Hi, our security customers want a tracked outdoor robot that patrols yards and rough paths and maps as it goes, so nobody has to walk the fence at night. Some will take our patrol equipment off and bolt on their own, so the top has to carry 80 kg. Their plates use M6 nuts in 8 mm T-slots, in two lines 230 mm apart. I expect 20 robots a year.

It should do 1.5 m/s on 1,300 W of drive power at 48 V and run two hours on a charge. Fully loaded, it must turn on the spot on paving, take 150 mm kerbs and short 30° ramps, and stay put when the power goes. It has to pass a 900 mm gate and fit a van bay 1,250 mm long and 700 mm high. Keep it under 180 kg without payload, with 80 mm free under the belly when it stands loaded. Handholds should take 400 N each. Battery and drive electrics need IP52, in air up to 40 °C. It carries the lidar we already buy (85 mm across, 74 mm tall, four M3 on a 46 mm square), which must see the horizon all round, and a 160 mm survey antenna with a 5/8-11 thread. Someone behind it must always be able to reach a stop button.

We're a small sheet-metal and machine shop with two fitters and no budget for moulds or press tools. Aim for €15,000 to build, sensors and computer apart. Customers change tracks and batteries on site with hand tools.

# The design

**What ramps and turns ask of each track**

I size the drive at the limits: 180 kg plus 80 kg, so 2,550 N. On 30° each track pulls 2,550 × 0.5 / 2 = 638 N. The track's cord runs 86.7 mm from the sprocket's axis, so that is 55 N m. Spinning on paving with a friction of 0.7 asks 2,550 × 0.7 × 521 / (4 × 554) = 420 N, or 36 N m, from the contact length and the distance between the tracks.

A 650 W servo of 2.07 N m on an 18:1 gearbox gives about 35 N m rated and 105 N m peak, within the gearbox's 110 N m. Turning therefore sits at the rating, and steep ramps live on overload. The motor's 5 N m spring brake holds 90 N m at the sprocket; even 36° would ask only 65. At 3,000 rpm the track runs at 1.5 m/s.

**Two motors that don't fit across the body**

The simplest drive puts each motor and an in-line reducer on its sprocket's axis. With brake and encoder the motor is 175 mm long, and half the body's inside is 176 mm. With reducers of about 100 mm the robot would grow by some 200 mm and miss the 900 mm gate. So the motors lie lengthwise and drive right-angle gearboxes, and the body stays 360 mm wide.

Track forces must stay out of the gearbox's bearings. The sprocket sits on its own shaft in two 6205 bearings, in a housing bolted on from outside. At peak pull the track loads the sprocket with up to 1,211 + 2 × 350 = 1.9 kN. The outer bearing sees 1.9 × 89 / 53 = 3.2 kN, against a static rating near 7.8 kN.

**Keeping the track on**

I buy a 150 mm rubber track with two rows of lugs. Wheel pairs straddle the lugs at every axle, with 4.5 mm to spare. Nine pockets at the track's 60.5 mm pitch fix the sprocket at 158 mm diameter. The idler slides 34 mm in the frame plates on an M12 stud, then its axle's nuts clamp it. A slack upper run lands on two stainless skids, 8 mm below the lugs' normal path.

For kerbs the idler's axle stands 226 mm up, well above a 150 mm edge. A further wheel waits about 10 mm behind the track's front slope and backs it when an edge presses in.

**Wheels that follow the ground**

Rigid road wheels would save six arms and dampers, but every stone would lift the whole body and shake the lidar. Each road wheel pair therefore hangs on a trailing arm of 140 mm. The middle and rear wheels rise 37 mm, the front ones 25 mm. The springs have 113 N/mm and press with about 510 N at ride height, more than the weight needs; I estimate that the surplus stretches each track to 350 N. The price is a hard-worked spring: 24.5 mm of squeeze gives 2.8 kN and about 900 MPa in the 7 mm wire, so it must be shot-peened and pre-set, which the parts list doesn't ask for yet, and its fatigue life worked out before release.

**A body that opens where the work is**

Flat 4 mm sides close two folded sheets, a tub and a top, into a welded box. A tube frame with panels would need more fitting and many more seams to seal. Covers clamp 4.5 mm foam to 3 mm, and their screws stand outside the foam in closed rivet nuts. Box ribs back the posts that carry the track frames. Four lifting eyes of 6 mm steel are welded to the sides' outer faces, and the end covers are 4 mm narrower than the body, so that they pass between the eyes.

**Carrying their equipment or ours**

Two slotted rails at 230 mm take the customers' plates. Four channels under the deck spread the 785 N to its long edges, or 98 N at each rail screw. Our own equipment sits in an aluminium housing on the same rails; steel would add weight high up. The lidar stands on its roof, with its window starting 568 mm above ground. The survey antenna on the left fender tops out at 569 mm and every other antenna lies lower, so the horizon is clear, though the antennas shadow some low beams, most of all to the left.

A rear frame carries the modem and an antenna boom. Its tray roofs the stop button on the control panel, so a second one stands in the open on the right fender.

**Shapes that need no tooling**

At 20 a year, and with the cost target, sheet parts are laser-cut and folded, and the track frames' plates locate on tabs, shoulders and posts for welding. Wheels come in four diameters, 32 to a robot. Moulds are out, so they are turned from acetal, which is lighter than steel and needs no coating. It also expands more: over 50 °C a 35 mm bearing seat opens by 98 × 10⁻⁶ × 35 × 50 = 0.17 mm. The seat is made 0.2 mm tight; whether the last 0.03 mm survives tolerance and creep isn't shown, so the fit must be worked out at its loosest. Fender caps, grilles and the cable comb are printed in nylon powder. Tracks, motors, gearboxes, dampers and bearings are bought.

**Power, stops and leads**

A 48 V, 30 Ah battery feeds both drivers through a 40 A fuse and a contactor, with 16 mm² and 10 mm² leads. The drivers bolt to the body's sides, which cool them. The two stop buttons lie in series in two loops: one opens the contactor, the other disables the drivers, and the spring brakes then close. Cables leave the housing under its rear edge through a comb.

**Building and servicing**

The fitters weld and coat the body, then fit gearmotors, bearing housings and floor electrics. Complete track frames with inner wheels bolt on next. Each sprocket is bolted together inside its track, and both slide on sideways before the outer wheels. Fenders, battery, covers, tail frame and housing follow.

For a track change, the leads on that fender are freed, three skirt screws come out and that side's deck screws are eased, so the slotted fender slides off. That side is jacked up and the track slackened; outer wheels and six hub screws follow, and the sprocket is lifted whole out of the old track's lugs and into the new track. For the battery, the panel's outside plugs and the leads to the fenders come off, and twelve screws free the deck with everything on it. Four more free the battery's strap.

For a hoist, an adjustable four-point lifting frame is set to 890 mm by 460 mm and hung above the lidar. Its legs then lean slightly outward and stay clear of the tail frame and the antennas.

**Check against the brief**

- **Size:** met. 781 mm wide over the handles against 900, 1,104 mm long (1,116 with the idler fully forward) against 1,250, 617 mm high against 700.
- **Mass:** not shown yet. I estimate 150 to 165 kg against 180, too close for a guess; the parts' masses must be summed and the first robot weighed.
- **Payload:** 80 kg, evenly spread, is met for static load: beyond the channels' ends, a deck strip no wider than a channel sees 98 × 24 / (28 × 2² / 6) = 126 MPa against a yield of 235. Bumps are to be tested. The plates fit, and their M6 nuts slide in and run from end to end. The nuts pass 1.3 mm above the rails' floor, where button heads would stand 2.75 mm up and stop them, so the rail screws are countersunk. The end caps push in on split pegs and pull off by hand. Nuts clamp anywhere but over the eight holes through which the rail screws go in.
- **Speed and power:** met on the level, with 1.5 m/s from 2 × 650 W at 48 V.
- **Turning loaded:** torque is met for short turns, as 36 N m slightly exceeds the rating.
- **30° ramps:** torque is met for short climbs at reduced speed; continuous climbing ends near 18°. Grip is to be tested, as is tipping, which I estimate at about 41° nose-down with payload.
- **Holding without power:** met by the brakes, 90 against 55 N m; grip is to be tested.
- **150 mm kerbs:** to be tested.
- **Two hours:** to be tested. 1,440 Wh allows an average of 720 W, equipment included.
- **Belly:** met standing loaded. The screw heads are 101 mm up, and 80 kg sinks the robot by 2 to 3 mm. With all springs fully closed less than 80 mm remains.
- **Handholds:** to be tested, because the fender's 2 mm sheet carries them. Four at 400 N lift 163 kg, about the robot's own mass, so there is nothing to spare, and an uneven lift can tear one out. The whole robot therefore hangs from the four lifting eyes, and a label between each side's handles forbids lifting it by them. Should two eyes carry the full 2,550 N, each takes 1,275 N, or 1,275 / (2 × 8 × 6) = 13 MPa beside its 20 mm hole. Eyes and welds are to be proof-loaded before the first lift.
- **IP52 and 40 °C:** to be tested. The rating is meant for the body only; the equipment housing is vented through foam and has drains.
- **Lidar, antenna and stop button:** met, with the shadow named above. The open stop button stands 348 mm in from the rear end, within arm's reach.
- **Site service:** met with hand tools, though the deck is a two-person lift and a heavy payload must come off it first.
- **Cost:** not costed; quotes and shop hours must be summed against the €15,000 before release. Bought running gear, laser-cut sheet and the absence of moulds serve it.

design.py (build123d, millimetres) builds the pieces and their assembly, and ends with product, the parts list, where each made piece names the folder of its shop programs. Its other words: bodies: what moves as one, the first standing still; joins: how the copies of a body hold; joints: a tree, each at 0 in the pose drawn; stops: copies that meet at the end of a range; loops: pins that close a linkage; couples: gears, screws, belts and cables; rolls: how it runs on the floor; springs: their two ends; order: each copy with the way it comes from, and how far; show: about six seconds of the product at work; along: threaded on before the wire is fixed; carries: the load of its use; yearly: how many are made in a year; spec: the ratings, loads, sizes and flows of such a product; drives: what moves each axis; tools: tool points with their payload; harnesses: wires and cables with their ends, holds and runs, cut to length. Part 1 of 4:

FILE: design.py
"""Tracked outdoor patrol robot. x is its left, y runs rearward from the tracks' nose, z up from the ground."""
import math
from collections import namedtuple
from functools import cache, partial

from build123d import *


UP = (Align.CENTER, Align.CENTER, Align.MIN)
DOWN = (Align.CENTER, Align.CENTER, Align.MAX)
X, Y, Z, BACK_X, BACK_Y, BACK_Z = (1, 0, 0), (0, 1, 0), (0, 0, 1), (-1, 0, 0), (0, -1, 0), (0, 0, -1)
SIDES = {"left": 1, "right": -1}
CLEAR = {3: 3.4, 4: 4.5, 5: 5.5, 6: 6.6, 8: 9, 10: 11, 12: 13}  # ISO 273 clearance holes
FITTED_8 = 8.4  # ISO 273 fine
PITCH = {3: 0.5, 4: 0.7, 5: 0.8, 6: 1, 8: 1.25, 10: 1.5, 12: 1.75}  # ISO 261 coarse threads


def sin(angle):
    return math.sin(math.radians(angle))


def cos(angle):
    return math.cos(math.radians(angle))


def tan(angle):
    return math.tan(math.radians(angle))


def step(point, angle, along, aside=0):
    """The place so far along a direction from a point, and so far to its left."""
    return point[0] + along * cos(angle) - aside * sin(angle), point[1] + along * sin(angle) + aside * cos(angle)


def heading(a, b):
    return math.degrees(math.atan2(b[1] - a[1], b[0] - a[0]))


def pairs(*points):
    """Each place with its twin across the centre line."""
    return [(side * x, y) for x, y in points for side in (1, -1)]


def grid(w, l, centre=(0, 0)):
    return [(centre[0] + i * w / 2, centre[1] + j * l / 2) for j in (-1, 1) for i in (1, -1)]


def bolt_circle(d, count, start=0):
    return [step((0, 0), start + 360 * i / count, d / 2) for i in range(count)]


def facet(point, angle):
    """A face across the robot through (y, z); its own y climbs at the angle, its own z points outward."""
    return Plane((0, *point), x_dir=(1, 0, 0), z_dir=(0, -sin(angle), cos(angle)))


def on(plane, along):
    spot = plane.from_local_coords((0, along, 0))
    return spot.Y, spot.Z


def meet(a, b):
    return on(a, (b.origin - a.origin).dot(b.z_dir) / a.y_dir.dot(b.z_dir))


# ---- Hull
HULL_X, SIDE_T, TUB_T, TOP_T, COVER_T, GASKET_T, GASKET_GAP = 180, 4, 3, 4, 2, 4.5, 3  # gauges
GASKET_W, RIVET_HOLE, RIVET_HEAD = 10, 7, 10  # outside the gaskets, the covers seat on closed rivet nuts and the deck on the fenders' flanges
BAY_X = HULL_X - SIDE_T
FLOOR_Z, DECK_Z, TAIL_Y, DECK_END = 104, 357, 975, 841
APEX, NOSE_LEAN, BROW_RISE, PANEL_FALL = (72, 331), 16, 22, 38
NOSE, BROW, DECK = facet(APEX, 90 + NOSE_LEAN), facet(APEX, BROW_RISE), facet((0, DECK_Z), 0)
PANEL, BELLY = facet((DECK_END, DECK_Z), -PANEL_FALL), facet((0, FLOOR_Z), 0)
KNEE = meet(PANEL, facet((TAIL_Y, 0), -90))
TAIL = facet(KNEE, -90)
SEALED = COVER_T + GASKET_GAP
EDGE_X, OPENING_W, DECK_X = 168, 300, 188
NOSE_SCREWS = pairs((EDGE_X, -34), (EDGE_X, -210), (67, -217))
BROW_SCREWS = pairs((EDGE_X, 50), (75, 46))
DECK_SCREW_Y = (182, 381, 591, 790)
DECK_SCREWS = pairs(*[(EDGE_X, y) for y in DECK_SCREW_Y])
PANEL_SCREWS = pairs((EDGE_X, 13), (68, 13), (EDGE_X, 151))
TAIL_SCREWS = pairs((EDGE_X, 130), (50, 130))
HOIST_EYE = (36, 80, 6, 20)  # width, the foot's reach from the hole, thickness, hole
HOIST_AT = [((57, 352), 35), ((945, 306), 0)]  # the hole's (y, z), and how far the eye leans forward
COVER_X = HULL_X - 2  # nose and rear cover pass between the lifting eyes
BAY_Y = (165, 805)  # opening of the inner bay
BULKHEAD_Y, BULKHEAD_T = (157, 820), 3
RIB_W, RIB_DEEP, RIB_T, RIB_ACCESS = 44, 16, 2, 26
RIB_X, ROOF_Z = BAY_X - RIB_DEEP, DECK_Z - SEALED - TOP_T
BEAM_L, BEAM_W, BEAM_DEEP, BEAM_ACCESS = 288, 28, 16, 12
RAIL_X, RAIL_W, RAIL_H, RAIL_L, MID_Y = 115, 40, 16, 678, 488
RAIL_SCREW_Y = (-300, -100, 100, 300)
RAIL_SLOT, RAIL_LIP, RAIL_DEEP, RAIL_PORT, RAIL_PORT_X, RAIL_CAP = 8.2, 4.5, 12.2, 5, 15, 14  # profile groove 8

# ---- Running gear; places are (y, z)
TRACK_X, TRACK_W, BAND_T, TREAD_H, LINKS, CORD = 277, 150, 11, 14, 37, 7.7
LUG_U, LUG_W, LUG_H, LUG_ROOT, LUG_TIP = 26, 26, 18, 24, 6
ROAD_D, IDLER_D, APPROACH_D, CARRIER_D, SPROCKET_D = 100, 122, 76, 84, 158
ROAD = [(y, TREAD_H + BAND_T + ROAD_D / 2) for y in (240, 486, 761)]
CARRIERS = [(y, 268) for y in (234, 574, 815)]
IDLER, APPROACH, SPROCKET = (86, 226), (162, 142), (919, 161)
LOOP = [(IDLER, IDLER_D / 2), (ROAD[0], ROAD_D / 2), (ROAD[2], ROAD_D / 2), (SPROCKET, SPROCKET_D / 2), (CARRIERS[2], CARRIER_D / 2), (CARRIERS[0], CARRIER_D / 2)]
SPANS = [heading(a, b) - math.degrees(math.acos((r - s) / math.dist(a, b))) for (a, r), (b, s) in zip(LOOP, LOOP[1:] + LOOP[:1])]
MESH_ANGLE = SPANS[2] + (SPANS[3] - SPANS[2]) % 360 / 2  # a lug sits in the middle of the sprocket's wrap
WHEEL_BEARING = (15, 35, 11, 21.4)  # 6202-2RS, sealed on both sides: bore, outside, width, inner ring
DRIVE_BEARING = (25, 52, 15, 33.6)  # 6205-2RS
WHEEL_W, WHEEL_LIP, HUB_D, RIM_T, DISH = 29, 2.5, 46, 6, 8
WHEEL_PRESS = 0.2  # on the bearing seat, so that the acetal still grips at 70 C
WHEEL_HOLES = {ROAD_D: (67, 12, 6), IDLER_D: (82, 16, 6)}  # circle, diameter, count
WHEEL_CLIP = (37, 1.6, 1.5)  # DIN 472 35: groove, its width, ring
TUBE_D, TUBE_BORE, TUBE_U, TUBE_SHOULDER = 21, 15.1, 46, 23
AXLE_D, AXLE_U, AXLE_RELIEF = WHEEL_BEARING[0] - 0.01, 88, 9.2
NUT_U = TUBE_U + 2 * WHEEL_BEARING[2]
AXLE_WASHER = (13, 20, 2)  # ISO 7092 M12: it bears on the bearing's inner ring, clear of the seal
FRAME_U, FRAME_T, WELD_GAP = 32, 5, 0.2
FRAME_TOP, EAR_R = 272, 16  # the lugs pass 20 above the frame's edge, and 4 or more outside its ears round the axles
SKID_W, SKID_T, SKID_FLAT, SKID_RAMP = 84, 2, 110, (28, 10)
SKID_Y = [(a[0] + b[0]) / 2 for a, b in zip(CARRIERS, CARRIERS[1:])]
POST_Y, POST_Z, POST_D, POST_SHOULDER, POST_PILOT, POST_TAP = (338, 700), (204, 250), 30, 32, 16, 24
POSTS = [(y, z) for y in POST_Y for z in POST_Z]
ARM_L, ARM_R, ARM_U, ARM_T = 140, 20, 22, 5
FRONT_EYE, ARM_EYE = (69, 10), (60, 0)  # the damper's bolt, from the pivot
ARM_FALL, ARM_EYES, DAMPER_RISE = (61, 47, 47), (FRONT_EYE, ARM_EYE, ARM_EYE), 55
DAMPER_L, STROKE, DROOP = 125, 20, 3  # between eyes at ride height, and how far it closes and opens from there
EYE_BORE, EYE_D, EYE_W, BARREL_D, BUFFER = 14, 20, 10, 24, (21, 28)  # the buffer takes the stroke's last 9
EYE_BOLT, SPACER_D, EYE_JOURNAL, EYE_SHOULDER = 8.2, 20, EYE_BORE - 0.06, EYE_W / 2 + 0.2
# 113 N/mm and 510 N at ride height: the springs carry the robot and stretch each track to 350 N, which keeps it taut under the payload.
SPRING_D, SPRING_WIRE, SPRING_COILS, SPRING_FREE, SPRING_FITTED, SPRING_SEAT = 40, 7, 6, 92.5, 88, 13
PIVOTS = [step(wheel, 180 - fall, ARM_L) for wheel, fall in zip(ROAD, ARM_FALL)]
LOW_EYES = [step(pivot, -fall, *eye) for pivot, fall, eye in zip(PIVOTS, ARM_FALL, ARM_EYES)]
TOP_EYES = [step(eye, DAMPER_RISE, DAMPER_L) for eye in LOW_EYES]
BUSH = (16, 18, 17, 24)  # ISO 3547 flanged bush: bore, outside, length, flange
PIVOT_D, PIVOT_U, PIVOT_SHOULDER, RING_D, RING_H = 28, 30.7, 30, 41, 8
TENSION_RISE, TENSION_RANGE, BLOCK, BRIDGE_AT, BRIDGE_T, STUD_L, STUD_AT = 10, (-12, 22), (-19, 31, 32), 78, 10, 100, 13
BRIDGE_TAB, SPANNER_WINDOW, WINDOW_WEB, IDLER_COLLAR = 16, (13, 42), 3.2, (36, 5)
FORK_PLAY = 0.1  # at each end of the idler block, pins and sleeves in their welded forks
BLOCK_W, BLOCK_BORE, AXLE_SLOT = 2 * (FRAME_U - FORK_PLAY), 15.1, 15.5

# ---- Track drive; heights run outward from the housing's flange
TEETH, DISC_T, DISC_D, HALF_W, HALF_BORE, POCKET_DEEP, SPROCKET_PCD, BOLT_SINK, BOLT_SINK_D = 9, 8, 140, 62, 85, 38, 120, 14, 20
POCKET = (65, 9.5, 16)  # the root's centre and radius, and the flank angle
HUB_PCD, HUB_PILOT, HUB_PILOT_L, HUB_FLANGE = 40, 20, 7, 56
FLANGE_D, FLANGE_T, FLANGE_PCD, FLANGE_GASKET = 98, 10, 82, 0.5
HOUSING_D, HOUSING_L, SPIGOT_L, BEARING_GAP, SPACER_BORE = 62, 77, 7, 38, 45
SEAL = (30, 47, 7)  # DIN 3760
HOUSING_CLIP, SHAFT_CLIP = (55, 2.15, 2), (23.9, 1.3, 1.2)  # DIN 472 52 and DIN 471 25
KEY, KEY_DEEP, KEY_AT, SHAFT_IN = (8, 7, 40), 4, -30, -56  # DIN 6885 A
SHAFT_SEAT, SHAFT_STUB, SHAFT_RELIEF = 25.01, 24.98, (24.4, 29.4, 2)  # ground k5 and g6, and the wheel's two run-outs
HOUSING_X = HULL_X + FLANGE_GASKET
SHAFT_FACE = TRACK_X - DISC_T / 2 - HOUSING_X
GEAR_W, GEAR_DEEP, GEAR_REACH = 80, 102, 85  # right-angle gearbox
GEAR_SPIGOT, GEAR_SCREWS = (66, 3.5), [step((0, 0), turn, 57) for turn in (45, -45)]  # its own pilot and screws in the hull side
RATIO, RATED, PEAK, MOTOR_RPM = 18, 35, 105, 3000
MOTOR_PCD, MOTOR_SPIGOT, MOTOR_SHAFT, MOTOR_L, BRAKE_L, ENCODER_L = 90, 70, 19, 110, 35, 30  # 80 servo flange

# ---- Fenders; the section is (x, z)
FENDER_X, FENDER_Z, FENDER_FLAT, SKIRT_X, SHOULDER_Z, FOLD_Z, HEM = 287, 387, 66, 384, 356, 181, (366, 143)
FENDER_HALF, FENDER_TOP_HALF = 350, 326
FENDER_FOOT = (161, DECK_Z - COVER_T)  # a flange under the deck's edge, slotted for the deck's screws
FENDER_SECTION = [FENDER_FOOT, (FENDER_X - FENDER_FLAT - FENDER_Z + FENDER_FOOT[1], FENDER_FOOT[1]), (FENDER_X - FENDER_FLAT, FENDER_Z),
                  (FENDER_X + FENDER_FLAT, FENDER_Z), (SKIRT_X, SHOULDER_Z), (SKIRT_X, FOLD_Z), HEM]
FOLD_Y, HEM_Y, SKIRT_HEEL = (282, 722), (320, 606), (220, 30)
SLOT_RAKE, SLOT_TOP, SLOT_W, SKIRT_SLOTS = 40, 311, 18, [(352, 228), (412, 248), (472, 268)]
RELIEF_W, SHOULDER_RELIEFS, TOP_RELIEFS, FOLD_RELIEF = 2, [(300, 106), (480, 106), (660, 106)], [(382, 106), (580, 106)], (496, 206)
GRILLE = [(234, 316, 4), (302, 316, 4), (391, 211, 4), (387, 199, 4), (319, 199, 4), (231, 303, 4)]
GRILLE_WINDOW = [(246, 304, 3), (298, 304, 3), (376, 211, 3), (324, 211, 3)]
GRILLE_SCREWS, GRILLE_T, LOUVRE_PITCH = [(243, 310), (296, 310), (379, 205), (326, 205)], 6, 11
NAME_PLATE, NAME_PLATE_AT = (192, 35, 1.5), (696, 308)
LIFT_LABEL = (28, 100, 0.5)  # on the slope, between the handles
PAD, PAD_Y, PAD_SCREWS = (100, 120, 6.5), (303, 658), grid(86, 80)
HANDLE_Y, HANDLE_SPAN, HANDLE_D, HANDLE_RISE, HANDLE_R, HANDLE_TAP = (301, 662), 156, 12, 23, 14, 8
CAP_HALF, CAP_W, CAP_SKIN, CAP_SCREW = 355, 25, 3, 328
TRIM_T, TRIM_GRIP = 1.5, 6
PILOT, TAPPING_CLEAR = 1.8, 2.8  # for tapping screws of 2.2


def wing(side):
    """A fender's slope, at its middle, in the fender's own x; side 1 falls toward +x."""
    drop = (FENDER_Z - SHOULDER_Z) / 2
    return Plane((side * (FENDER_FLAT + drop), 0, FENDER_Z - drop), x_dir=(1, 0, -side), z_dir=(side, 0, 1))


# ---- Control panel; places are (x, down the slope)
ACCESSORY_AT, METER_AT, KEY_SWITCH_AT, RESET_AT, STOP_AT, TEST_AT, CHARGE_AT = (70, 48), (0, 48), (-70, 48), (13, 85), (-38, 85), (-99, 85), (0, 126)
LOOP_AT, AERIALS_AT = (-132, 70), pairs((120, 126))  # the second stop's socket; the aerials see out rearward and over both tracks
SWITCH_HOLE, SOCKET_HOLE, SOCKET_SCREWS, TEST_HOLE, METER_CUT = 22.3, 22.3, grid(25, 25), 16.5, (45.4, 26.4)  # IEC 60947-5-1 hole of 22.3
SOCKET_FLANGE, SOCKET_GASKET, SOCKET_GAP = 32, 1, 0.8  # gaskets and sealing rings are squeezed by a fifth

# ---- Patrol equipment
BASE_Z, BASE_T = DECK_Z + RAIL_H, 5
BASE_TOP = BASE_Z + BASE_T
HOOD_Y, HOOD_X, HOOD_Z, HOOD_TOP, HOOD_FALL, HOOD_SLOPE, HOOD_T = 485, 135, 523, 88, 29, 301, 2
ROOF, GLACIS, BACK = facet((HOOD_Y, HOOD_Z), 0), facet((HOOD_Y - HOOD_TOP, HOOD_Z), HOOD_FALL), facet((HOOD_Y + HOOD_TOP, HOOD_Z), -HOOD_FALL)
BASE_HALF, WALL_FOOT, WALL_FOOT_X = 343, 180, 154
WALL_SCREWS = pairs((147, 325), (147, 455), (147, 645))
BASE_SCREWS = pairs((RAIL_X, 215), (RAIL_X, 755))
VENTS, VENT_PITCH, VENT, VENT_Z = 9, 20, (7, 48), 485
VENT_MAT = (180, 58, 3)
SERVICE_AT, SERVICE_CUT = (442, 440), (12.4, 26.4)
SHELF_Y, SHELF_Z, SHELF_L, SHELF_W, SHELF_LEG = 525, 450, 100, 84, 40
SHELF_SCREWS = [(SHELF_Y + d, SHELF_Z - 16) for d in (-35, 35)]
SEAT_W, SEAT_H, SEAT_R, SEAT_SCREWS = 110, 20, 5, grid(92, 92)
LIDAR_SCREWS, LIDAR_SINK, LIDAR_SINK_D = grid(46, 46), 12, 8
LIDAR_D, LIDAR_STACK, LIDAR_FINS = 85, (25, 27, 22), 28
LIDAR_GROMMET, PATCH_GROMMET = ((0, 71), 20, 5), ((-34, -18), 12, 2.8)  # place, a hole that passes the plug, and the lead that it seals on
DRAINS, DRAIN_D = grid(170, 620, (0, 472)), 6
TYPE_PLATE, TYPE_PLATE_AT = (120, 36, 1.5), -232
PATCH_Y, SAUCER_Z, SAUCER_D, SAUCER_H, GROUND_D, GROUND_T = 294, 506, 124, 13, 108, 2
BRACKET_W, BRACKET_FOOT, BRACKET_TIP = 36, (-152, -98), 346
BRACKET_SCREWS, SAUCER_SCREWS = pairs((9, -138)), pairs((9, 38))
SCREEN, SCREEN_AT, SCREEN_FEET = (280, 175, 11), 86, 5
SCREEN_SCREWS = grid(75, 75)  # VESA 75
ENTRY_Y, ENTRY, ENTRY_X, ENTRY_SINK, ENTRY_NOTCH = 797, (170, 12, 14), 9, 3, 35  # rain drips off the hood behind the comb
ENTRY_WAYS = {"camera": (-52, 4), "modem": (-32, 4), "screen": (-12, 4), "rtk": (8, 4), "supply": (70, 5.5)}  # x and cable diameter
COMB_W = 2 * (HOOD_X - HOOD_T) - 1
ENTRY_SCREWS = [(ENTRY_X + d, ENTRY_Y) for d in (-77, 77)]
PROFILE, PROFILE_Y, PROFILE_SLOT, PROFILE_PORT = 20, (280, 1100), 6.2, 4.2
PROFILE_WASHER = (5.3, 15, 1)  # ISO 7093 M5: it spans the groove's lips
TRAY_Z, TRAY_X, TRAY_Y, TRAY_NOTCH = DECK_Z + PROFILE, 176, 848, (92, 908)
TRAY_T, BRACKET_T, SHELF_T = 4, 3, 3
TRAY_TOP = TRAY_Z + TRAY_T
TRAY_BOLT_Y = (862, 1060)
CROSS_Y = PROFILE_Y[1] - PROFILE / 2
BOOM_AT, BOOM_TURN, BOOM_RISE, BOOM_D, BOOM_WALL, BOOM_ENDS = (-42, 950), 16, 36, 28, 2, (-34, 222)
CLAMP, CLAMP_BOLTS, CLAMP_SEAT = (78, 56, 66), [(-20, 0), (20, 0)], 55
PLUG_L, COLLAR_D, COLLAR_L, NECK_D, NECK_L, MAST_AT = 30, 32, 26, 16, 44, 276
BOOM_SLEEVE, MAST_RING, PROFILE_CAP = (38, 44), (34, 40), 4
MAST_D, MAST_H, MAST_TAP, KNUCKLE_D, KNUCKLE_H = 20, 92, 15, 30, 18
PUCK_D, PUCK_H, PUCK_AT, PUCK_PLATE_T, PUCK_SCREWS = 76, 24, 46, 3, [(0, -15), (0, 15)]
POST_AT, FOOT_D, FOOT_T, FOOT_SCREWS, STEM_D, STEM_H = (300, 410), 72, 6, bolt_circle(54, 4, 45), 25, 108
STEM_THREAD = (15.875, 2.309, 16)  # 5/8-11 UNC survey mount: diameter, pitch, length
STEM_RELIEF, STEM_TAP = (12.4, 4), 16
FOOT_SINK = 13.44  # ISO 10642 M6
DOME_D, DOME_H = 160, 68
WHIPS = [(-5, 1072, TRAY_TOP), (332, 748, FENDER_Z)]
CAMERA_AT, CAMERA, CAMERA_SCREWS = (-300, 432), (46, 46, 44), pairs((14, 0))
MODEM_AT, MODEM, MODEM_SCREWS = (-134, 930), (76, 100, 50), [(0, -35), (0, 35)]
STATION_AT, STATION, STATION_SCREWS = (-270, 756), (64, 64, 40), [(22, 22), (-22, -22)]  # a stop in the open, as the tray roofs the panel's; behind the housing

# ---- Electrics inside hull and housing
BATTERY, BATTERY_Y, BATTERY_PAD, STRAP_W = (240, 290, 160), 322, 6, 50
STRAP_PAD, STRAP_GAP, STRAP_PAD_X = (40, STRAP_W - 2, 6), 4, 94
BATTERY_SCREWS, STRAP_SCREWS = pairs((100, 240), (100, 357)), pairs((137, BATTERY_Y - 14), (137, BATTERY_Y + 14))
BATTERY_POLES = {"plus": 95, "minus": 28}
FLOOR_TOP = FLOOR_Z + TUB_T
BATTERY_Z, CRADLE_H, CRADLE_X = FLOOR_TOP + COVER_T + BATTERY_PAD, 30, 147
ELECTRICS, ELECTRICS_Y = (290, 160, 6), 570
ELECTRICS_SCREWS = pairs((50, 551), (135, 551))
ELECTRICS_TOP = FLOOR_TOP + ELECTRICS[2]
STANDOFF_H, BOARD_T, BOARD_R, BOARD_HOLE = 10, 1.6, 3, 3.2
MAIN_BOARD, MAIN_BOARD_AT, FUSE_BOARD, FUSE_BOARD_AT = (130, 100), (-66, 597), (72, 80), (90, 690)
MAIN_PLUGS = {"J1": (57, 12), "J2": (59, 30), "J3": (42, -42), "J4": (-42, -42), "J5": (-6, -42), "J6": (22, 42), "J7": (-24, 42)}
FUSE_PLUGS = {"J1": (2, 22), "J2": (12, -31), "J3": (-16, -31), "J4": (-29, -4), "J5": (-29, 18)}
DRIVER_AT = (560, 270)
TIE_MOUNT = (16, 5)
TIE_MOUNTS = {  # place, the way it faces, the way the wires run
    **{name: ((x, y, FLOOR_TOP), Z, Y) for name, x, y in (("panel", -20, 715), ("accessory", 20, 715), ("charge", 0, 715), ("accessory rear", 20, 825), ("charge rear", 0, 860))},
    **{name: ((x, BATTERY_Y + BATTERY[1] / 2, 205), Y, BACK_Z) for name, x in BATTERY_POLES.items()},
    **{hand: ((k * RIB_X, POST_Y[1], 278), (-k, 0, 0), Y) for hand, k in SIDES.items()},
    **{f"{hand} aerial {row}": ((k * x, y, 172), (-k, 0, 0), Y) for hand, k in SIDES.items() for row, x, y in (("front", BAY_X, 565), ("rear", RIB_X, POST_Y[1]))},
    "camera": ((-229, 750, FENDER_Z), Z, Y), "whip": ((140, 920, TRAY_TOP), Z, Y), "station": ((-EDGE_X - PROFILE / 2, 868, DECK_Z + PROFILE / 2), BACK_X, Y)}

# A boxed unit: its size, the holes in its ears, their screw, and its sockets as name: (plug, place, way out)
Unit = namedtuple("Unit", "size ears screw sockets")
DRIVER = Unit((134, 92, 34), grid(146, 60), 4, {"phases": ("MR60", (67, 0, 18), X), "brake": ("JST XH 2", (67, 28, 18), X), "encoder": ("JST XH 8", (67, -29, 18), X),
                                                  "can": ("JST XH 4", (-45, 0, 34), Z), "minus": ("ferrule", (10, 0, 34), Z), "plus": ("ferrule", (40, 0, 34), Z)})
RADIO = Unit((56, 26, 14), pairs((33, 0)), 3, {"bus": ("JST XH 3", (0, 0, 14), Z), **{hand: ("SMA", (k * 20, 0, 14), Z) for hand, k in SIDES.items()}})
FUSE_BLOCK = Unit((44, 70, 22), pairs((28, 0)), 4, {"in": ("ring M5", (0, -27, 22), BACK_Y), "main": ("ring M5", (11, 27, 22), Y), "aux": ("ring M5", (-11, 27, 22), BACK_X)})
BUS_BAR = Unit((18, 66, 16), [(-15, 22), (15, -22)], 4, {"in": ("ring M5", (0, -24, 16), BACK_Y), "left": ("ring M5", (0, -8, 16), X), "right": ("ring M5", (0, 8, 16), BACK_X), "aux": ("ring M5", (0, 24, 16), BACK_X)})
CONTACTOR = Unit((44, 40, 50), pairs((28, 0)), 4, {"in": ("ring M5", (12, 0, 50), X), "right": ("ring M5", (-12, 0, 50), BACK_X), "left": ("ring M5", (-12, 0, 51.5), Y),
                                                   "precharge": ("ring M5", (-12, 0, 53), BACK_Y), "coil": ("lead", (-22, 8, 34), BACK_X)})
RESISTOR = Unit((28, 14, 14), pairs((19, 0)), 3, {"in": ("lead", (-9, 0, 14), Z), "out": ("lead", (9, 0, 14), Z)})
HULL_UNITS = {"Radio receiver": (RADIO, (-72, 508)), "Fuse block": (FUSE_BLOCK, (105, 565)), "Bus bar": (BUS_BAR, (28, 540)), "Contactor": (CONTACTOR, (52, 622)),
              "Precharge resistor": (RESISTOR, (44, 588))}
COMPUTER = Unit((130, 110, 48), grid(142, 80), 4, {
    **{name: ("USB-C" if name == "screen" else "USB-A", (x, 55, 12), Y) for name, (x, d) in ENTRY_WAYS.items() if name != "supply"},
    "can": ("USB-A", (28, 55, 12), Y), "power": ("barrel", (52, 55, 12), Y), "lidar": ("RJ45", (-50, 55, 32), Y),
    "imu": ("USB-A", (0, -55, 12), BACK_Y), "gnss": ("USB-A", (-50, -55, 12), BACK_Y), "service": ("USB-A", (40, -55, 30), BACK_Y)})
IMU = Unit((36, 48, 22), pairs((23, 0)), 3, {"usb": ("USB-C", (18, -14, 12), X)})
GNSS = Unit((52, 60, 22), pairs((31, 0)), 3, {"usb": ("USB-C", (14, -30, 12), BACK_Y), "aerial": ("SMA", (16, 30, 12), Y)})
LIDAR_BOX = Unit((50, 75, 26), [(0, -43), (0, 43)], 3, {"net": ("RJ45", (12, -37.5, 15), BACK_Y), "head": ("M12 8", (-12, -37.5, 15), BACK_Y), "power": ("JST XH 2", (10, -15, 26), Z)})
CAN_ADAPTER = Unit((24, 50, 20), pairs((17, 0)), 3, {"usb": ("USB-C", (0, -25, 12), BACK_Y), "can": ("JST XH 3", (0, 25, 12), Y)})
CONVERTER = Unit((58, 74, 30), [(0, -43), (0, 43)], 4, {"leads": ("lead", (0, 37, 20), Y)})
BASE_UNITS = {"Computer": (COMPUTER, (0, 440)), "Inertial unit": (IMU, (0, 268)), "Satellite receiver": (GNSS, (-68, 262)), "Lidar interface": (LIDAR_BOX, (-98, 672)),
              "CAN adapter": (CAN_ADAPTER, (28, 690)), "Converter": (CONVERTER, (96, 548))}
RTK = Unit((62, 70, 24), [(0, -41), (0, 41)], 3, {"usb": ("USB-C", (-20, 35, 13), Y), "cell": ("SMA", (-4, 35, 13), Y), "broadcast": ("SMA", (9, 35, 13), Y), "dome": ("SMA", (22, 35, 13), Y)})
RTK_AT = (HOOD_X + 50, SHELF_Y)
PLUGS = {"MR60": (19, 8, 8), "XT60": (15.5, 8, 8), "JST XH 2": (7.3, 5.7, 5), "JST XH 3": (9.8, 5.7, 5), "JST XH 4": (12.3, 5.7, 5), "JST XH 8": (22.3, 5.7, 5), "ferrule": (6, 6, 12), "SB50": (35.5, 16, 15),
         "USB-A": (13, 5.7, 12), "USB-C": (9, 3.2, 6.5), "RJ45": (12, 8, 13), "barrel": (6, 0, 9.5), "SMA": (8, 0, 4), "BNC": (14, 0, 8), "M12 8": (12, 0, 9)}  # a socket's width, height (0: round) and depth


def ears(unit, at):
    return [(at[0] + x, at[1] + y) for x, y in unit.ears]


def board_holes(size, at=(0, 0)):
    return grid(size[0] - 10, size[1] - 10, at)


# ---------------------------------------------------------------- Features that many pieces share
def outline(corners):
    """A face through corners (u, v); a third number rounds that corner or, if negative, chamfers it."""
    spots, edges, ends = [Vector(*c[:2]) for c in corners], [], []
    for i, corner in enumerate(corners):
        here, size = spots[i], corner[2] if len(corner) > 2 else 0
        back, ahead = (spots[i - 1] - here).normalized(), (spots[(i + 1) % len(spots)] - here).normalized()
        half = back.get_angle(ahead) / 2
        reach = size / tan(half) if size > 0 else -size
        ends.append((here + back * reach, here + ahead * reach))
        if size > 0:
            edges.append(Edge.make_three_point_arc(ends[-1][0], here + (back + ahead).normalized() * (size / sin(half) - size), ends[-1][1]))
        elif size < 0:
            edges.append(Edge.make_line(*ends[-1]))
    edges += [Edge.make_line(a[1], b[0]) for a, b in zip(ends, ends[1:] + ends[:1]) if (a[1] - b[0]).length > 1e-6]
    face = Face(Wire(edges))
    return face if face.normal_at().Z > 0 else -face


def beside(path, distance):
    """An open path moved sideways, to its right."""
    ways = [heading(a, b) for a, b in zip(path, path[1:])]
    turns = [0, *[(b - a + 180) % 360 - 180 for a, b in zip(ways, ways[1:])], 0]
    return [step(p, way, distance * tan(turn / 2), -distance) for p, way, turn in zip(path, ways[:1] + ways, turns)], turns


def folded(path, t):
    """The section of a sheet that lies to the right of a path, bent to an inside radius of one thickness."""
    other, turns = beside(path, t)
    near = [(*p, (turn != 0) * (t if turn > 0 else 2 * t)) for p, turn in zip(path, turns)]
    far = [(*p, (turn != 0) * (2 * t if turn > 0 else t)) for p, turn in zip(other, turns)]
    return outline(near + far[::-1])


def turned(profile, mode=Mode.ADD):
    """Revolves corners (radius, z) about z."""
    revolve(Plane.XZ * outline(profile), Axis.Z, mode=mode)


def drill(plane, spots, d, depth):
    """Holes from a plane down into the piece."""
    with BuildSketch(plane) as holes:
        with Locations(*spots):
            Circle(d / 2)
    extrude(holes.sketch, amount=depth, dir=-plane.z_dir, mode=Mode.SUBTRACT)


def blind_thread(plane, d, depth):
    """A tapped hole whose core is drilled two pitches deeper."""
    drill(plane, [(0, 0)], d, depth)
    drill(plane, [(0, 0)], d - PITCH[d], depth + 2 * PITCH[d])


def window(plane, spots, w, l, r, depth):
    with BuildSketch(plane) as openings:
        with Locations(*spots):
            RectangleRounded(w, l, r) if r else Rectangle(w, l)
    extrude(openings.sketch, amount=depth, dir=-plane.z_dir, mode=Mode.SUBTRACT)


def trim(plane, corners, depth):
    """Cuts an outline away, so deep to either side of a plane."""
    extrude(plane * outline(corners), amount=depth, both=True, mode=Mode.SUBTRACT)


def level(z):
    return Plane.XY.offset(z)


def flank(x):
    return Plane.YZ.offset(x)


def sleeve(outer, bore, z0, z1, edge=0.3):
    with BuildPart() as tube:
        turned([(bore / 2, z0, -edge), (outer / 2, z0, -edge), (outer / 2, z1, -edge), (bore / 2, z1, -edge)])
    return tube.part


def plate(w, l, t, r):
    with BuildPart() as flat:
        with BuildSketch():
            RectangleRounded(w, l, r)
        extrude(amount=t)
    return flat.part


# ---------------------------------------------------------------- Hull; its pieces share the hull's datum
NOSE_SEAT, BROW_SEAT = NOSE.offset(-SEALED), BROW.offset(-COVER_T)
DECK_SEAT, PANEL_SEAT, TAIL_SEAT = DECK.offset(-SEALED), PANEL.offset(-SEALED), TAIL.offset(-SEALED)
SEATS = [TAIL_SEAT, BELLY, NOSE_SEAT, BROW_SEAT, DECK_SEAT, PANEL_SEAT]
HULL_CORNERS = [meet(a, b) for a, b in zip(SEATS, SEATS[1:] + SEATS[:1])]
KNEE_SEAM, BROW_SEAM = TUB_T * tan((90 - PANEL_FALL) / 2), TUB_T * tan(BROW_RISE / 2)  # tub and top meet at their inner edges, and the weld fills the V
NOSE_WINDOW, PANEL_WINDOW, TAIL_WINDOW = ((0, -115), OPENING_W, 170), ((0, 89), OPENING_W, 118), ((0, 66), OPENING_W, 96)
BAY_WINDOW = ((0, sum(BAY_Y) / 2), OPENING_W, BAY_Y[1] - BAY_Y[0])


def make_hull_side():
    with BuildPart() as side:
        with BuildSketch(Plane.YZ):
            add(outline([(*corner, 2 * TUB_T) for corner in HULL_CORNERS]))
        extrude(amount=SIDE_T / 2, both=True)
        face = flank(SIDE_T / 2)
        drill(face, [SPROCKET], GEAR_SPIGOT[0] + 0.3, SIDE_T)
        drill(face, [(SPROCKET[0] - u, SPROCKET[1] + v) for u, v in GEAR_SCREWS], CLEAR[6], SIDE_T)
        drill(face, [(SPROCKET[0] + u, SPROCKET[1] + v) for u, v in bolt_circle(FLANGE_PCD, 4, 45)], CLEAR[8], SIDE_T)
        drill(face, POSTS, POST_PILOT + 1, SIDE_T)
        drill(face, ears(DRIVER, DRIVER_AT), DRIVER.screw, SIDE_T)
    return side.part


def make_hull_tub():
    """Floor, with the frames for the nose and tail covers folded up from it."""
    path = [step(HULL_CORNERS[5], -90, KNEE_SEAM), *HULL_CORNERS[:3], step(HULL_CORNERS[3], BROW_RISE, -BROW_SEAM)]
    with BuildPart() as tub:
        with BuildSketch(Plane.YZ):
            add(folded(path, TUB_T))
        extrude(amount=BAY_X, both=True)
        window(NOSE_SEAT, [NOSE_WINDOW[0]], *NOSE_WINDOW[1:], 12, TUB_T)
        window(TAIL_SEAT, [TAIL_WINDOW[0]], *TAIL_WINDOW[1:], 12, TUB_T)
        for seat, screws in ((NOSE_SEAT, NOSE_SCREWS), (BROW_SEAT, BROW_SCREWS), (TAIL_SEAT, TAIL_SCREWS)):
            drill(seat, screws, RIVET_HOLE, TUB_T)
        drill(level(FLOOR_TOP), BATTERY_SCREWS + ELECTRICS_SCREWS, CLEAR[5], TUB_T)
    return tub.part


def make_hull_top():
    """The frame under the deck and the control panel."""
    path = [step(HULL_CORNERS[3], 0, BROW_SEAM), HULL_CORNERS[4], step(HULL_CORNERS[5], -PANEL_FALL, -KNEE_SEAM)]
    with BuildPart() as top:
        with BuildSketch(Plane.YZ):
            add(folded(path, TOP_T))
        extrude(amount=BAY_X, both=True)
        window(DECK_SEAT, [BAY_WINDOW[0]], *BAY_WINDOW[1:], 12, TOP_T)
        window(PANEL_SEAT, [PANEL_WINDOW[0]], *PANEL_WINDOW[1:], 12, TOP_T)
        drill(DECK_SEAT, DECK_SCREWS, RIVET_HOLE, TOP_T)
        drill(PANEL_SEAT, PANEL_SCREWS, RIVET_HOLE, TOP_T)
    return top.part


def make_bulkhead():
    """An arch for the gearmotors, and two windows for the harness with a tie bar between them"""
    arch_x, arch_z = 158, 222
    with BuildPart() as wall:
        with BuildSketch(Plane.XZ):
            add(outline([(-BAY_X, FLOOR_TOP, -5), (-arch_x, FLOOR_TOP), (-arch_x, arch_z, 12), (arch_x, arch_z, 12), (arch_x, FLOOR_TOP),
                         (BAY_X, FLOOR_TOP, -5), (BAY_X, ROOF_Z, -5), (-BAY_X, ROOF_Z, -5)]))
            with Locations(*pairs((74, 280))):
                RectangleRounded(136, 88, 12, mode=Mode.SUBTRACT)
        extrude(amount=BULKHEAD_T / 2, both=True)
    return wall.part


def make_hull_rib():
    """With the hull side it forms a box from floor to top, behind a pair of frame posts; their bolts go in through it"""
    with BuildPart() as rib:
        with BuildSketch(level(FLOOR_TOP)):
            add(folded([(0, -RIB_W / 2), (-RIB_DEEP, -RIB_W / 2), (-RIB_DEEP, RIB_W / 2), (0, RIB_W / 2)], RIB_T))
        extrude(amount=ROOF_Z - FLOOR_TOP)
        drill(flank(RIB_T - RIB_DEEP), [(0, z) for z in POST_Z], RIB_ACCESS, RIB_T)
    return rib.part


def make_lifting_eye():
    """Welded to the hull side's outer face; its hole stands clear of the covers for a shackle"""
    w, foot, t, hole = HOIST_EYE
    with BuildPart() as eye:
        with BuildSketch(Plane.YZ):
            add(outline([(-w / 2, -foot, 4), (w / 2, -foot, 4), (w / 2, w / 2, 16), (-w / 2, w / 2, 16)]))
        extrude(amount=t / 2, both=True)
        drill(flank(t / 2), [(0, 0)], hole, t)
    return eye.part


def make_nose_cover():
    with BuildPart() as cover:
        with BuildSketch(Plane.YZ):
            add(folded([meet(NOSE, BELLY), APEX, on(BROW, 60)], COVER_T))
        extrude(amount=COVER_X, both=True)
        drill(NOSE, NOSE_SCREWS, CLEAR[5], COVER_T)
        drill(BROW, BROW_SCREWS, RIVET_HEAD + 1.5, COVER_T)
    return cover.part


def make_rear_cover():
    """Control panel and tail plate."""
    with BuildPart() as cover:
        with BuildSketch(Plane.YZ):
            add(folded([on(PANEL, 1.5), KNEE, (TAIL_Y, FLOOR_Z)], COVER_T))
        extrude(amount=COVER_X, both=True)
        drill(PANEL, PANEL_SCREWS, CLEAR[5], COVER_T)
        drill(TAIL, TAIL_SCREWS, CLEAR[5], COVER_T)
        drill(PANEL, [KEY_SWITCH_AT, RESET_AT, STOP_AT], SWITCH_HOLE, COVER_T)
        drill(PANEL, [ACCESSORY_AT, CHARGE_AT], SOCKET_HOLE, COVER_T)
        drill(PANEL, [(x + u, y + v) for x, y in (ACCESSORY_AT, CHARGE_AT) for u, v in SOCKET_SCREWS], CLINCH[3][0], COVER_T)
        drill(PANEL, [TEST_AT, LOOP_AT, *AERIALS_AT], TEST_HOLE, COVER_T)
        window(PANEL, [METER_AT], *METER_CUT, 0, COVER_T)
    return cover.part


def make_deck():
    lip = BROW.offset(COVER_T)
    crease = meet(lip, DECK)
    lip_l = math.dist(on(lip, 0), crease)
    with BuildPart() as deck:
        with BuildSketch(Plane.YZ):
            add(folded([on(lip, 23), crease, (DECK_END - 0.5, DECK_Z)], COVER_T))
        extrude(amount=DECK_X, both=True)
        for side in (1, -1):
            trim(lip, [(side * x, s) for x, s in ((82, 23), (HULL_X, 36), (DECK_X, lip_l - 3), (DECK_X, 20), (82, 20))], 2 * COVER_T)
        drill(lip, BROW_SCREWS, CLEAR[5], COVER_T)
        drill(DECK, DECK_SCREWS, CLEAR[5], COVER_T)
        drill(DECK, pairs(*[(RAIL_X, MID_Y + y) for y in RAIL_SCREW_Y]), CLINCH[5][0], COVER_T)
    return deck.part


def make_deck_beam():
    """A channel under each pair of rail screws carries the payload out to the deck's edges"""
    with BuildPart() as beam:
        with BuildSketch(Plane.YZ):
            add(folded([(-BEAM_W / 2, -BEAM_DEEP), (-BEAM_W / 2, 0), (BEAM_W / 2, 0), (BEAM_W / 2, -BEAM_DEEP)], COVER_T))
        extrude(amount=BEAM_L / 2, both=True)
        drill(level(0), pairs((RAIL_X, 0)), BEAM_ACCESS, COVER_T)
    return beam.part


def gasket(centre, w, l):
    """A frame of self-adhesive, closed-cell EPDM foam round an opening, squeezed by a third"""
    with BuildPart() as seal:
        with BuildSketch():
            with Locations(centre):
                RectangleRounded(w + 2 * GASKET_W, l + 2 * GASKET_W, 12 + GASKET_W)
                RectangleRounded(w, l, 12, mode=Mode.SUBTRACT)
        extrude(amount=GASKET_T)
    return seal.part


def make_deck_gasket():
    return gasket(*BAY_WINDOW)


def make_nose_gasket():
    return gasket(*NOSE_WINDOW)


def make_panel_gasket():
    return gasket(*PANEL_WINDOW)


def make_tail_gasket():
    return gasket(*TAIL_WINDOW)


def make_socket_gasket():
    with BuildPart() as seal:
        add(plate(SOCKET_FLANGE, SOCKET_FLANGE, SOCKET_GASKET, 3.5))
        drill(level(SOCKET_GASKET), [(0, 0)], SOCKET_HOLE, SOCKET_GASKET)
        drill(level(SOCKET_GASKET), SOCKET_SCREWS, CLEAR[3], SOCKET_GASKET)
    return seal.part


RAIL_HALF = [(6, RAIL_H - RAIL_DEEP, 0.5), (10, 8, 0.5), (10, RAIL_H - RAIL_LIP, 0.5), (RAIL_SLOT / 2, RAIL_H - RAIL_LIP, 0.5), (RAIL_SLOT / 2, RAIL_H, 0.5), (RAIL_W / 2, RAIL_H, 1.5), (RAIL_W / 2, 0, 1.5)]
RAIL_ACCESS = 12  # lets the screw's head through the lips


def make_rail():
    with BuildPart() as rail:
        with BuildSketch(Plane.XZ):
            add(outline(RAIL_HALF + [(-x, z, r) for x, z, r in RAIL_HALF[::-1]]))
            with Locations(*pairs((RAIL_PORT_X, RAIL_H / 2))):
                Circle(RAIL_PORT / 2, mode=Mode.SUBTRACT)
        extrude(amount=RAIL_L / 2, both=True)
        drill(level(RAIL_H), [(0, y) for y in RAIL_SCREW_Y], RAIL_ACCESS, RAIL_LIP + 1)
        drill(level(RAIL_H), [(0, y) for y in RAIL_SCREW_Y], CLEAR[5], RAIL_H)
        with Locations(*[(0, y, RAIL_H - RAIL_DEEP) for y in RAIL_SCREW_Y]):  # flush heads let the slot nuts pass
            Cone(CLEAR[5] / 2, SUNK[5][0] / 2, (SUNK[5][0] - CLEAR[5]) / 2, align=DOWN, mode=Mode.SUBTRACT)
    return rail.part


def make_rail_cap():
    with BuildPart() as cap:
        add(plate(RAIL_W, RAIL_H - 0.6, RAIL_CAP, 1.5))
        chamfer(cap.edges().group_by(Axis.Z)[-1], 1)
        window(level(RAIL_CAP - 3), [(0, 0)], 20, RAIL_H - 6, 1, RAIL_CAP)
        with Locations(*pairs((RAIL_PORT_X, 0))):
            Cylinder(RAIL_PORT / 2 + 0.1, 8, align=DOWN)  # split pegs, pushed into the rail's ports
        chamfer(cap.edges().group_by(Axis.Z)[0], 0.6)
        window(level(0), pairs((RAIL_PORT_X, 0)), 1, RAIL_PORT + 1, 0, 8)
    return cap.part


# ---------------------------------------------------------------- Track frames and suspension
CREST = [(-SKID_FLAT / 2 - SKID_RAMP[0], 0), (-SKID_FLAT / 2, SKID_RAMP[1]), (SKID_FLAT / 2, SKID_RAMP[1]), (SKID_FLAT / 2 + SKID_RAMP[0], 0)]


def make_frame_plate():
    (front, middle, rear), top, keel, boss = [y for y, _ in CARRIERS], CARRIERS[0][1] + EAR_R, 178, 22
    nose = [(*step(IDLER, TENSION_RISE, along, aside), r) for along, aside, r in ((48, -28, 10), (-35, -28, 26), (-35, 29, 26))]
    ears = [corner for y, way in ((front, 1), (middle, -1), (middle, 1), (rear, -1)) for corner in ((y + way * 8, top, 12), (y + way * 28, FRAME_TOP, 10))]
    crests = [(y + u, FRAME_TOP + v, SKID_T * (v > 0)) for y in SKID_Y for u, v in CREST]
    lugs = [corner for y, z in PIVOTS[:0:-1] for corner in ((y + 38, keel, 10), (y + 14, z - boss, 12), (y - 14, z - boss, 12), (y - 38, keel, 10))]
    prong = [(312, keel, 10), (284, 218, 20), (204, 218, 10), (193, 198, 10), (APPROACH[0] + 13, APPROACH[1] - EAR_R, EAR_R), (APPROACH[0] - 14, APPROACH[1] - EAR_R, EAR_R)]
    bridge = step(IDLER, TENSION_RISE, BRIDGE_AT + BRIDGE_T / 2)
    with BuildPart() as frame:
        with BuildSketch(Plane.YZ):
            add(outline([*nose, (front - 2, top, EAR_R), *sorted(ears + crests), (rear + EAR_R, top, EAR_R), (rear + EAR_R, 250, 15), (785, 205, 20), (730, keel, 20), *lugs, *prong]))
            with Locations(step(IDLER, TENSION_RISE, sum(TENSION_RANGE) / 2)):
                SlotOverall(TENSION_RANGE[1] - TENSION_RANGE[0] + WHEEL_BEARING[0], AXLE_SLOT, rotation=TENSION_RISE, mode=Mode.SUBTRACT)
            with Locations(bridge):
                Rectangle(BRIDGE_T + WELD_GAP, BRIDGE_TAB + WELD_GAP, rotation=TENSION_RISE, mode=Mode.SUBTRACT)
            with Locations(*[step(bridge, TENSION_RISE, side * ((BRIDGE_T + SPANNER_WINDOW[0]) / 2 + WINDOW_WEB)) for side in (1, -1)]):
                RectangleRounded(*SPANNER_WINDOW, 2, rotation=TENSION_RISE, mode=Mode.SUBTRACT)  # a spanner reaches each tension nut from outside
            with Locations((420, 238), (556, 212), (636, 234)):
                SlotOverall(64, 32, mode=Mode.SUBTRACT)  # sheds mud and weight
        extrude(amount=FRAME_T / 2, both=True)
        face = flank(FRAME_T / 2)
        drill(face, [APPROACH, *CARRIERS], TUBE_D + WELD_GAP, FRAME_T)
        drill(face, POSTS, POST_D + WELD_GAP, FRAME_T)
        drill(face, PIVOTS, 10.5, FRAME_T)
        drill(face, TOP_EYES, FITTED_8, FRAME_T)
    return frame.part


def make_track_skid():
    """It lies on both plates' crests between two carrier rollers; the lugs of a slack track glide over it"""
    with BuildPart() as skid:
        with BuildSketch(Plane.YZ):
            add(folded(CREST[::-1], SKID_T))
        extrude(amount=SKID_W / 2, both=True)
    return skid.part


POST_SEATS = [TRACK_X + side * FRAME_U - HULL_X for side in (-1, 1)]
POST_L = POST_SEATS[1] + FRAME_T + 3


def make_frame_post():
    """Both frame plates stop on its shoulders."""
    near, far = POST_SEATS
    with BuildPart() as post:
        turned([(0, 0.5 - SIDE_T), (POST_PILOT / 2, 0.5 - SIDE_T, -0.5), (POST_PILOT / 2, 0), (POST_D / 2, 0, -0.5), (POST_D / 2, near), (POST_SHOULDER / 2, near),
                (POST_SHOULDER / 2, far), (POST_D / 2, far), (POST_D / 2, POST_L, -1), (0, POST_L)])
        blind_thread(Plane((0, 0, -SIDE_T), z_dir=BACK_Z), 10, SIDE_T + POST_TAP)
    return post.part


def shouldered(outer, bore, half, shoulder, inside, edge):
    """A tube on whose shoulders two plates stop for welding."""
    end = [(shoulder / 2, inside), (outer / 2, inside), (outer / 2, half, -edge), (bore / 2, half, -edge)]
    with BuildPart() as tube:
        turned([(c[0], -c[1], *c[2:]) for c in end[::-1]] + end)
    return tube.part


def make_axle_tube():
    return shouldered(TUBE_D, TUBE_BORE, TUBE_U, TUBE_SHOULDER, ARM_U, 0.5)


def make_roller_tube():
    return shouldered(TUBE_D, TUBE_BORE, TUBE_U, TUBE_SHOULDER, FRAME_U, 0.5)


def make_idler_collar():
    """Through a pair of them, the axle's nuts clamp both frame plates on the idler block"""
    (d, t), length = IDLER_COLLAR, TUBE_U - FRAME_U - FRAME_T
    with BuildPart() as collar:
        turned([(TUBE_BORE / 2, 0, -0.5), (d / 2, 0, -0.5), (d / 2, t, -0.5), (TUBE_D / 2, t), (TUBE_D / 2, length, -0.5), (TUBE_BORE / 2, length, -0.5)])
    return collar.part


def make_axle():
    end = [(AXLE_D / 2, NUT_U - 3, -0.5), (AXLE_RELIEF / 2, NUT_U - 3), (AXLE_RELIEF / 2, NUT_U), (6, NUT_U), (6, AXLE_U, -1), (0, AXLE_U)]
    with BuildPart() as axle:
        turned([(c[0], -c[1], *c[2:]) for c in end[::-1]] + end)
    return axle.part


def wheel(d):
    """Its two bearings stand on z = 0, between a lip and a circlip."""
    seat, stack, out = (WHEEL_BEARING[1] - WHEEL_PRESS) / 2, 2 * WHEEL_BEARING[2], WHEEL_W - WHEEL_LIP
    groove, slot, _ = WHEEL_CLIP
    with BuildPart() as disc:
        turned([(15, -WHEEL_LIP), (d / 2, -WHEEL_LIP, -2), (d / 2, out, -2), (seat, out, -0.5), (seat, stack + slot), (groove / 2, stack + slot),
                (groove / 2, stack), (seat, stack), (seat, 0), (15, 0)])
        with BuildSketch(level(out)):
            Circle(d / 2 - RIM_T)
            Circle(HUB_D / 2, mode=Mode.SUBTRACT)
        extrude(amount=-DISH, mode=Mode.SUBTRACT)
        if d in WHEEL_HOLES:
            circle, hole, count = WHEEL_HOLES[d]
            drill(level(out), bolt_circle(circle, count, 90), hole, WHEEL_W)
    return disc.part


def make_road_wheel():
    return wheel(ROAD_D)


def make_idler_wheel():
    return wheel(IDLER_D)


def make_approach_wheel():
    return wheel(APPROACH_D)


def make_carrier_roller():
    return wheel(CARRIER_D)


def arm_plate(eye):
    with BuildPart() as arm:
        with BuildSketch(Plane.YZ):
            with Locations((ARM_L / 2, 0)):
                SlotCenterToCenter(ARM_L, 2 * ARM_R)
        extrude(amount=ARM_T / 2, both=True)
        drill(flank(ARM_T / 2), [(0, 0)], PIVOT_D + WELD_GAP, ARM_T)
        drill(flank(ARM_T / 2), [(ARM_L, 0)], TUBE_D + WELD_GAP, ARM_T)
        drill(flank(ARM_T / 2), [eye], FITTED_8, ARM_T)
    return arm.part


def make_arm_plate():
    return arm_plate(ARM_EYE)


def make_front_arm_plate():
    return arm_plate(FRONT_EYE)

def make_pivot_tube():
    return shouldered(PIVOT_D, BUSH[1], PIVOT_U, PIVOT_SHOULDER, ARM_U, 0.8)


def make_pivot_pin():
    """Tapped M10 right through."""
    return sleeve(BUSH[0] - 0.04, 10, FORK_PLAY - FRAME_U, FRAME_U - FORK_PLAY, 0.5)


def make_eye_sleeve():
    return sleeve(EYE_JOURNAL, EYE_BOLT, FORK_PLAY - ARM_U, ARM_U - FORK_PLAY)


def make_eye_pin():
    """It spans the frame in one piece through the damper's top eye, and the bolt clamps it between the plates."""
    end = FRAME_U - FORK_PLAY
    with BuildPart() as pin:
        turned([(EYE_BOLT / 2, -end, -0.3), (SPACER_D / 2, -end, -0.5), (SPACER_D / 2, -EYE_SHOULDER), (EYE_JOURNAL / 2, -EYE_SHOULDER), (EYE_JOURNAL / 2, end, -0.5), (EYE_BOLT / 2, end, -0.3)])
    return pin.part


def make_eye_spacer():
    """It keeps the top eye against the pin's shoulder."""
    return sleeve(SPACER_D, EYE_BORE + 0.1, 0, FRAME_U - EYE_SHOULDER, 0.5)


def make_coil_spring():
    return sleeve(SPRING_D, SPRING_D - 2 * SPRING_WIRE, 0, SPRING_FITTED, 0)


def make_preload_ring():
    with BuildPart() as ring:
        add(sleeve(RING_D, BARREL_D, 0, RING_H, 0.5))
        drill(flank(RING_D / 2), [(0, RING_H / 2)], 4, RING_D / 2)
    return ring.part


def make_tension_bridge():
    with BuildPart() as bridge:
        Box(BLOCK[2], 2 * FRAME_U, BRIDGE_T, align=UP)
        Box(BRIDGE_TAB, 2 * (FRAME_U + FRAME_T), BRIDGE_T, align=UP)
        drill(level(BRIDGE_T), [(0, 0)], CLEAR[12], BRIDGE_T)
    return bridge.part


def make_idler_block():
    front, rear, high = BLOCK
    with BuildPart() as block:
        with Locations(((front + rear) / 2, 0)):
            Box(rear - front, high, BLOCK_W)
        drill(level(FRAME_U), [(0, 0)], BLOCK_BORE, 2 * FRAME_U)
        drill(flank(rear), [(0, 0)], 12, rear)
    return block.part


SKIRT_POST_L, SKIRT_POST_AF, SKIRT_POST_TAP = SKIRT_X - COVER_T - TRACK_X - NUT_U, 17, 23


def make_skirt_post():
    """A long nut on a carrier roller's axle, which also carries the skirt."""
    with BuildPart() as post:
        with BuildSketch():
            RegularPolygon(SKIRT_POST_AF / 2, 6, major_radius=False)
        extrude(amount=SKIRT_POST_L)
        deep = SKIRT_POST_TAP
        turned([(0, 0), (6, 0), (6, deep), (5.15, deep), (5.15, deep + 3), (3, deep + 3.8), (3, SKIRT_POST_L), (0, SKIRT_POST_L)], Mode.SUBTRACT)
    return post.part


# ---------------------------------------------------------------- Track drive
BEARING_TOP = 2 * DRIVE_BEARING[2] + BEARING_GAP


def make_bearing_housing():
    tube, seat, lip = HOUSING_D / 2, DRIVE_BEARING[1] / 2, SEAL[1] / 2
    groove, slot, _ = HOUSING_CLIP
    with BuildPart() as housing:
        turned([(seat, -SPIGOT_L, -0.8), (tube, -SPIGOT_L, -0.8), (tube, 0), (FLANGE_D / 2, 0, -0.5), (FLANGE_D / 2, FLANGE_T, -0.5), (tube, FLANGE_T, 1), (tube, HOUSING_L, -1),
                (lip, HOUSING_L, -0.5), (lip, BEARING_TOP), (seat, BEARING_TOP), (seat, 0), (groove / 2, 0), (groove / 2, -slot), (seat, -slot)])
        drill(level(FLANGE_T), bolt_circle(FLANGE_PCD, 4, 45), CLEAR[8], FLANGE_T)
    return housing.part


def make_bearing_spacer():
    return sleeve(DRIVE_BEARING[1] - 0.2, SPACER_BORE, 0, BEARING_GAP, 0.5)


def make_flange_gasket():
    with BuildPart() as seal:
        add(sleeve(FLANGE_D, HOUSING_D + 0.5, 0, FLANGE_GASKET, 0))
        drill(level(FLANGE_GASKET), bolt_circle(FLANGE_PCD, 4, 45), CLEAR[8], FLANGE_GASKET)
    return seal.part


def make_drive_shaft(stock=0):
    """stock: what the lathe leaves a side for grinding."""
    (stub, seat, land), under = [d / 2 + stock for d in (SHAFT_STUB, SHAFT_SEAT, SEAL[0])], HOUSING_L + 3
    (groove, slot, _), neck, collar, runout = SHAFT_CLIP, SHAFT_RELIEF[0] / 2, SHAFT_RELIEF[1] / 2, SHAFT_RELIEF[2]
    with BuildPart() as shaft:
        turned([(0, SHAFT_IN), (stub, SHAFT_IN, -1), (stub, -slot), (groove / 2, -slot), (groove / 2, 0), (seat, 0), (seat, BEARING_TOP - runout), (neck, BEARING_TOP - runout), (neck, BEARING_TOP),
                (land, BEARING_TOP, -0.8), (land, under - runout), (collar, under - runout), (collar, under),
                (HUB_FLANGE / 2, under, -0.5), (HUB_FLANGE / 2, SHAFT_FACE, -0.5), (HUB_PILOT / 2 - 0.02, SHAFT_FACE), (HUB_PILOT / 2 - 0.02, SHAFT_FACE + HUB_PILOT_L, -1), (0, SHAFT_FACE + HUB_PILOT_L)])
        drill(level(SHAFT_FACE), bolt_circle(HUB_PCD, 6), 6, SHAFT_FACE - under)
        with BuildSketch(flank(DRIVE_BEARING[0] / 2 - KEY_DEEP)):
            with Locations((0, KEY_AT)):
                SlotOverall(KEY[2], KEY[0], rotation=90)
        extrude(amount=KEY[1], mode=Mode.SUBTRACT)
    return shaft.part


SPROCKET_BOLTS = bolt_circle(SPROCKET_PCD, TEETH, 180 / TEETH)


def make_sprocket_disc():
    with BuildPart() as disc:
        Cylinder(DISC_D / 2, DISC_T, align=UP)
        drill(level(DISC_T), [(0, 0)], HUB_PILOT, DISC_T)
        drill(level(DISC_T), bolt_circle(HUB_PCD, 6), CLEAR[6], DISC_T)
        drill(level(DISC_T), SPROCKET_BOLTS, FITTED_8, DISC_T)
    return disc.part


def make_sprocket_half():
    """A drum that carries the track, with a pocket for each lug of one row."""
    centre, root, rake = POCKET
    point = (centre - root / sin(rake), 0)
    with BuildPart() as half:
        turned([(HALF_BORE / 2, 0), (SPROCKET_D / 2, 0), (SPROCKET_D / 2, HALF_W, -2), (HALF_BORE / 2, HALF_W, -1)])
        with BuildSketch():
            with PolarLocations(0, TEETH):
                add(outline([(*point, root), step(point, -rake, 60), step(point, rake, 60)]))
        extrude(amount=POCKET_DEEP, mode=Mode.SUBTRACT)
        drill(level(HALF_W), SPROCKET_BOLTS, FITTED_8, HALF_W)
        drill(level(HALF_W), SPROCKET_BOLTS, BOLT_SINK_D, BOLT_SINK)
    return half.part


def track_links():
    """Where each half pitch lies on the band's inner face, and the way outward there."""
    stretches = []
    for i, (centre, r) in enumerate(LOOP):
        wrap, (after, s) = (SPANS[i] - SPANS[i - 1]) % 360, LOOP[(i + 1) % len(LOOP)]
        stretches.append((math.radians(wrap) * (r + CORD), centre, r, SPANS[i - 1], wrap))
        stretches.append((math.dist(step(centre, SPANS[i], r), step(after, SPANS[i], s)), centre, r, SPANS[i], 0))
    whole, first = sum(s[0] for s in stretches), sum(s[0] for s in stretches[:6]) + stretches[6][0] / 2
    for half_pitch in range(2 * LINKS):
        run = (first + half_pitch * whole / (2 * LINKS)) % whole
        for length, centre, r, start, wrap in stretches:
            if run <= length:
                out = start + wrap * run / length
                yield facet(step(centre, out, r, 0 if wrap else run), out - 90)
                break
            run -= length


def make_track():
    def loop(grow):
        return outline([(*step(centre, SPANS[i - 1], r + grow, (r + grow) * tan((SPANS[i] - SPANS[i - 1]) % 360 / 2)), r + grow) for i, (centre, r) in enumerate(LOOP)])

    crown, sunk, edge = BAND_T + TREAD_H, BAND_T - 4, TRACK_W / 2
    with BuildPart() as cleat:
        with BuildSketch(Plane.YZ):
            add(outline([(-8, sunk), (8, sunk), (3.5, crown), (-3.5, crown)]))
        extrude(amount=edge - 1, both=True)
        for side in (1, -1):
            trim(Plane.XZ, [(side * edge, BAND_T + 2), (side * edge, crown), (side * (edge - 15), crown)], 10)
        with BuildSketch(Plane.YZ):
            add(outline([(-16, sunk), (16, sunk), (11, crown - 2), (-11, crown - 2)]))
        extrude(amount=17, both=True)
    with BuildPart() as lugs:
        with BuildSketch(flank(LUG_U), flank(-LUG_U)):
            add(outline([(-LUG_ROOT / 2 - 1, 2), (LUG_ROOT / 2 + 1, 2), (LUG_TIP / 2, -LUG_H), (-LUG_TIP / 2, -LUG_H)]))
        extrude(amount=LUG_W / 2, both=True)
    with BuildPart() as studs:
        with BuildSketch(level(sunk)):
            for side in (1, -1):
                add(outline([(side * u, v) for u, v in ((30, 15), (30, 5), (50, -15), (61, -15), (61, -5), (41, 15))]))
        extrude(amount=crown - 2 - sunk)
    links = [plane.location for plane in track_links()]
    with BuildPart() as track:
        with BuildSketch(Plane.YZ):
            add(loop(BAND_T))
            add(loop(0), mode=Mode.SUBTRACT)
        extrude(amount=edge, both=True)
        add([place * solid for place in links[::2] for solid in (*cleat.solids(), *lugs.solids())] + [place * solid for place in links[1::2] for solid in studs.solids()])
    return track.part
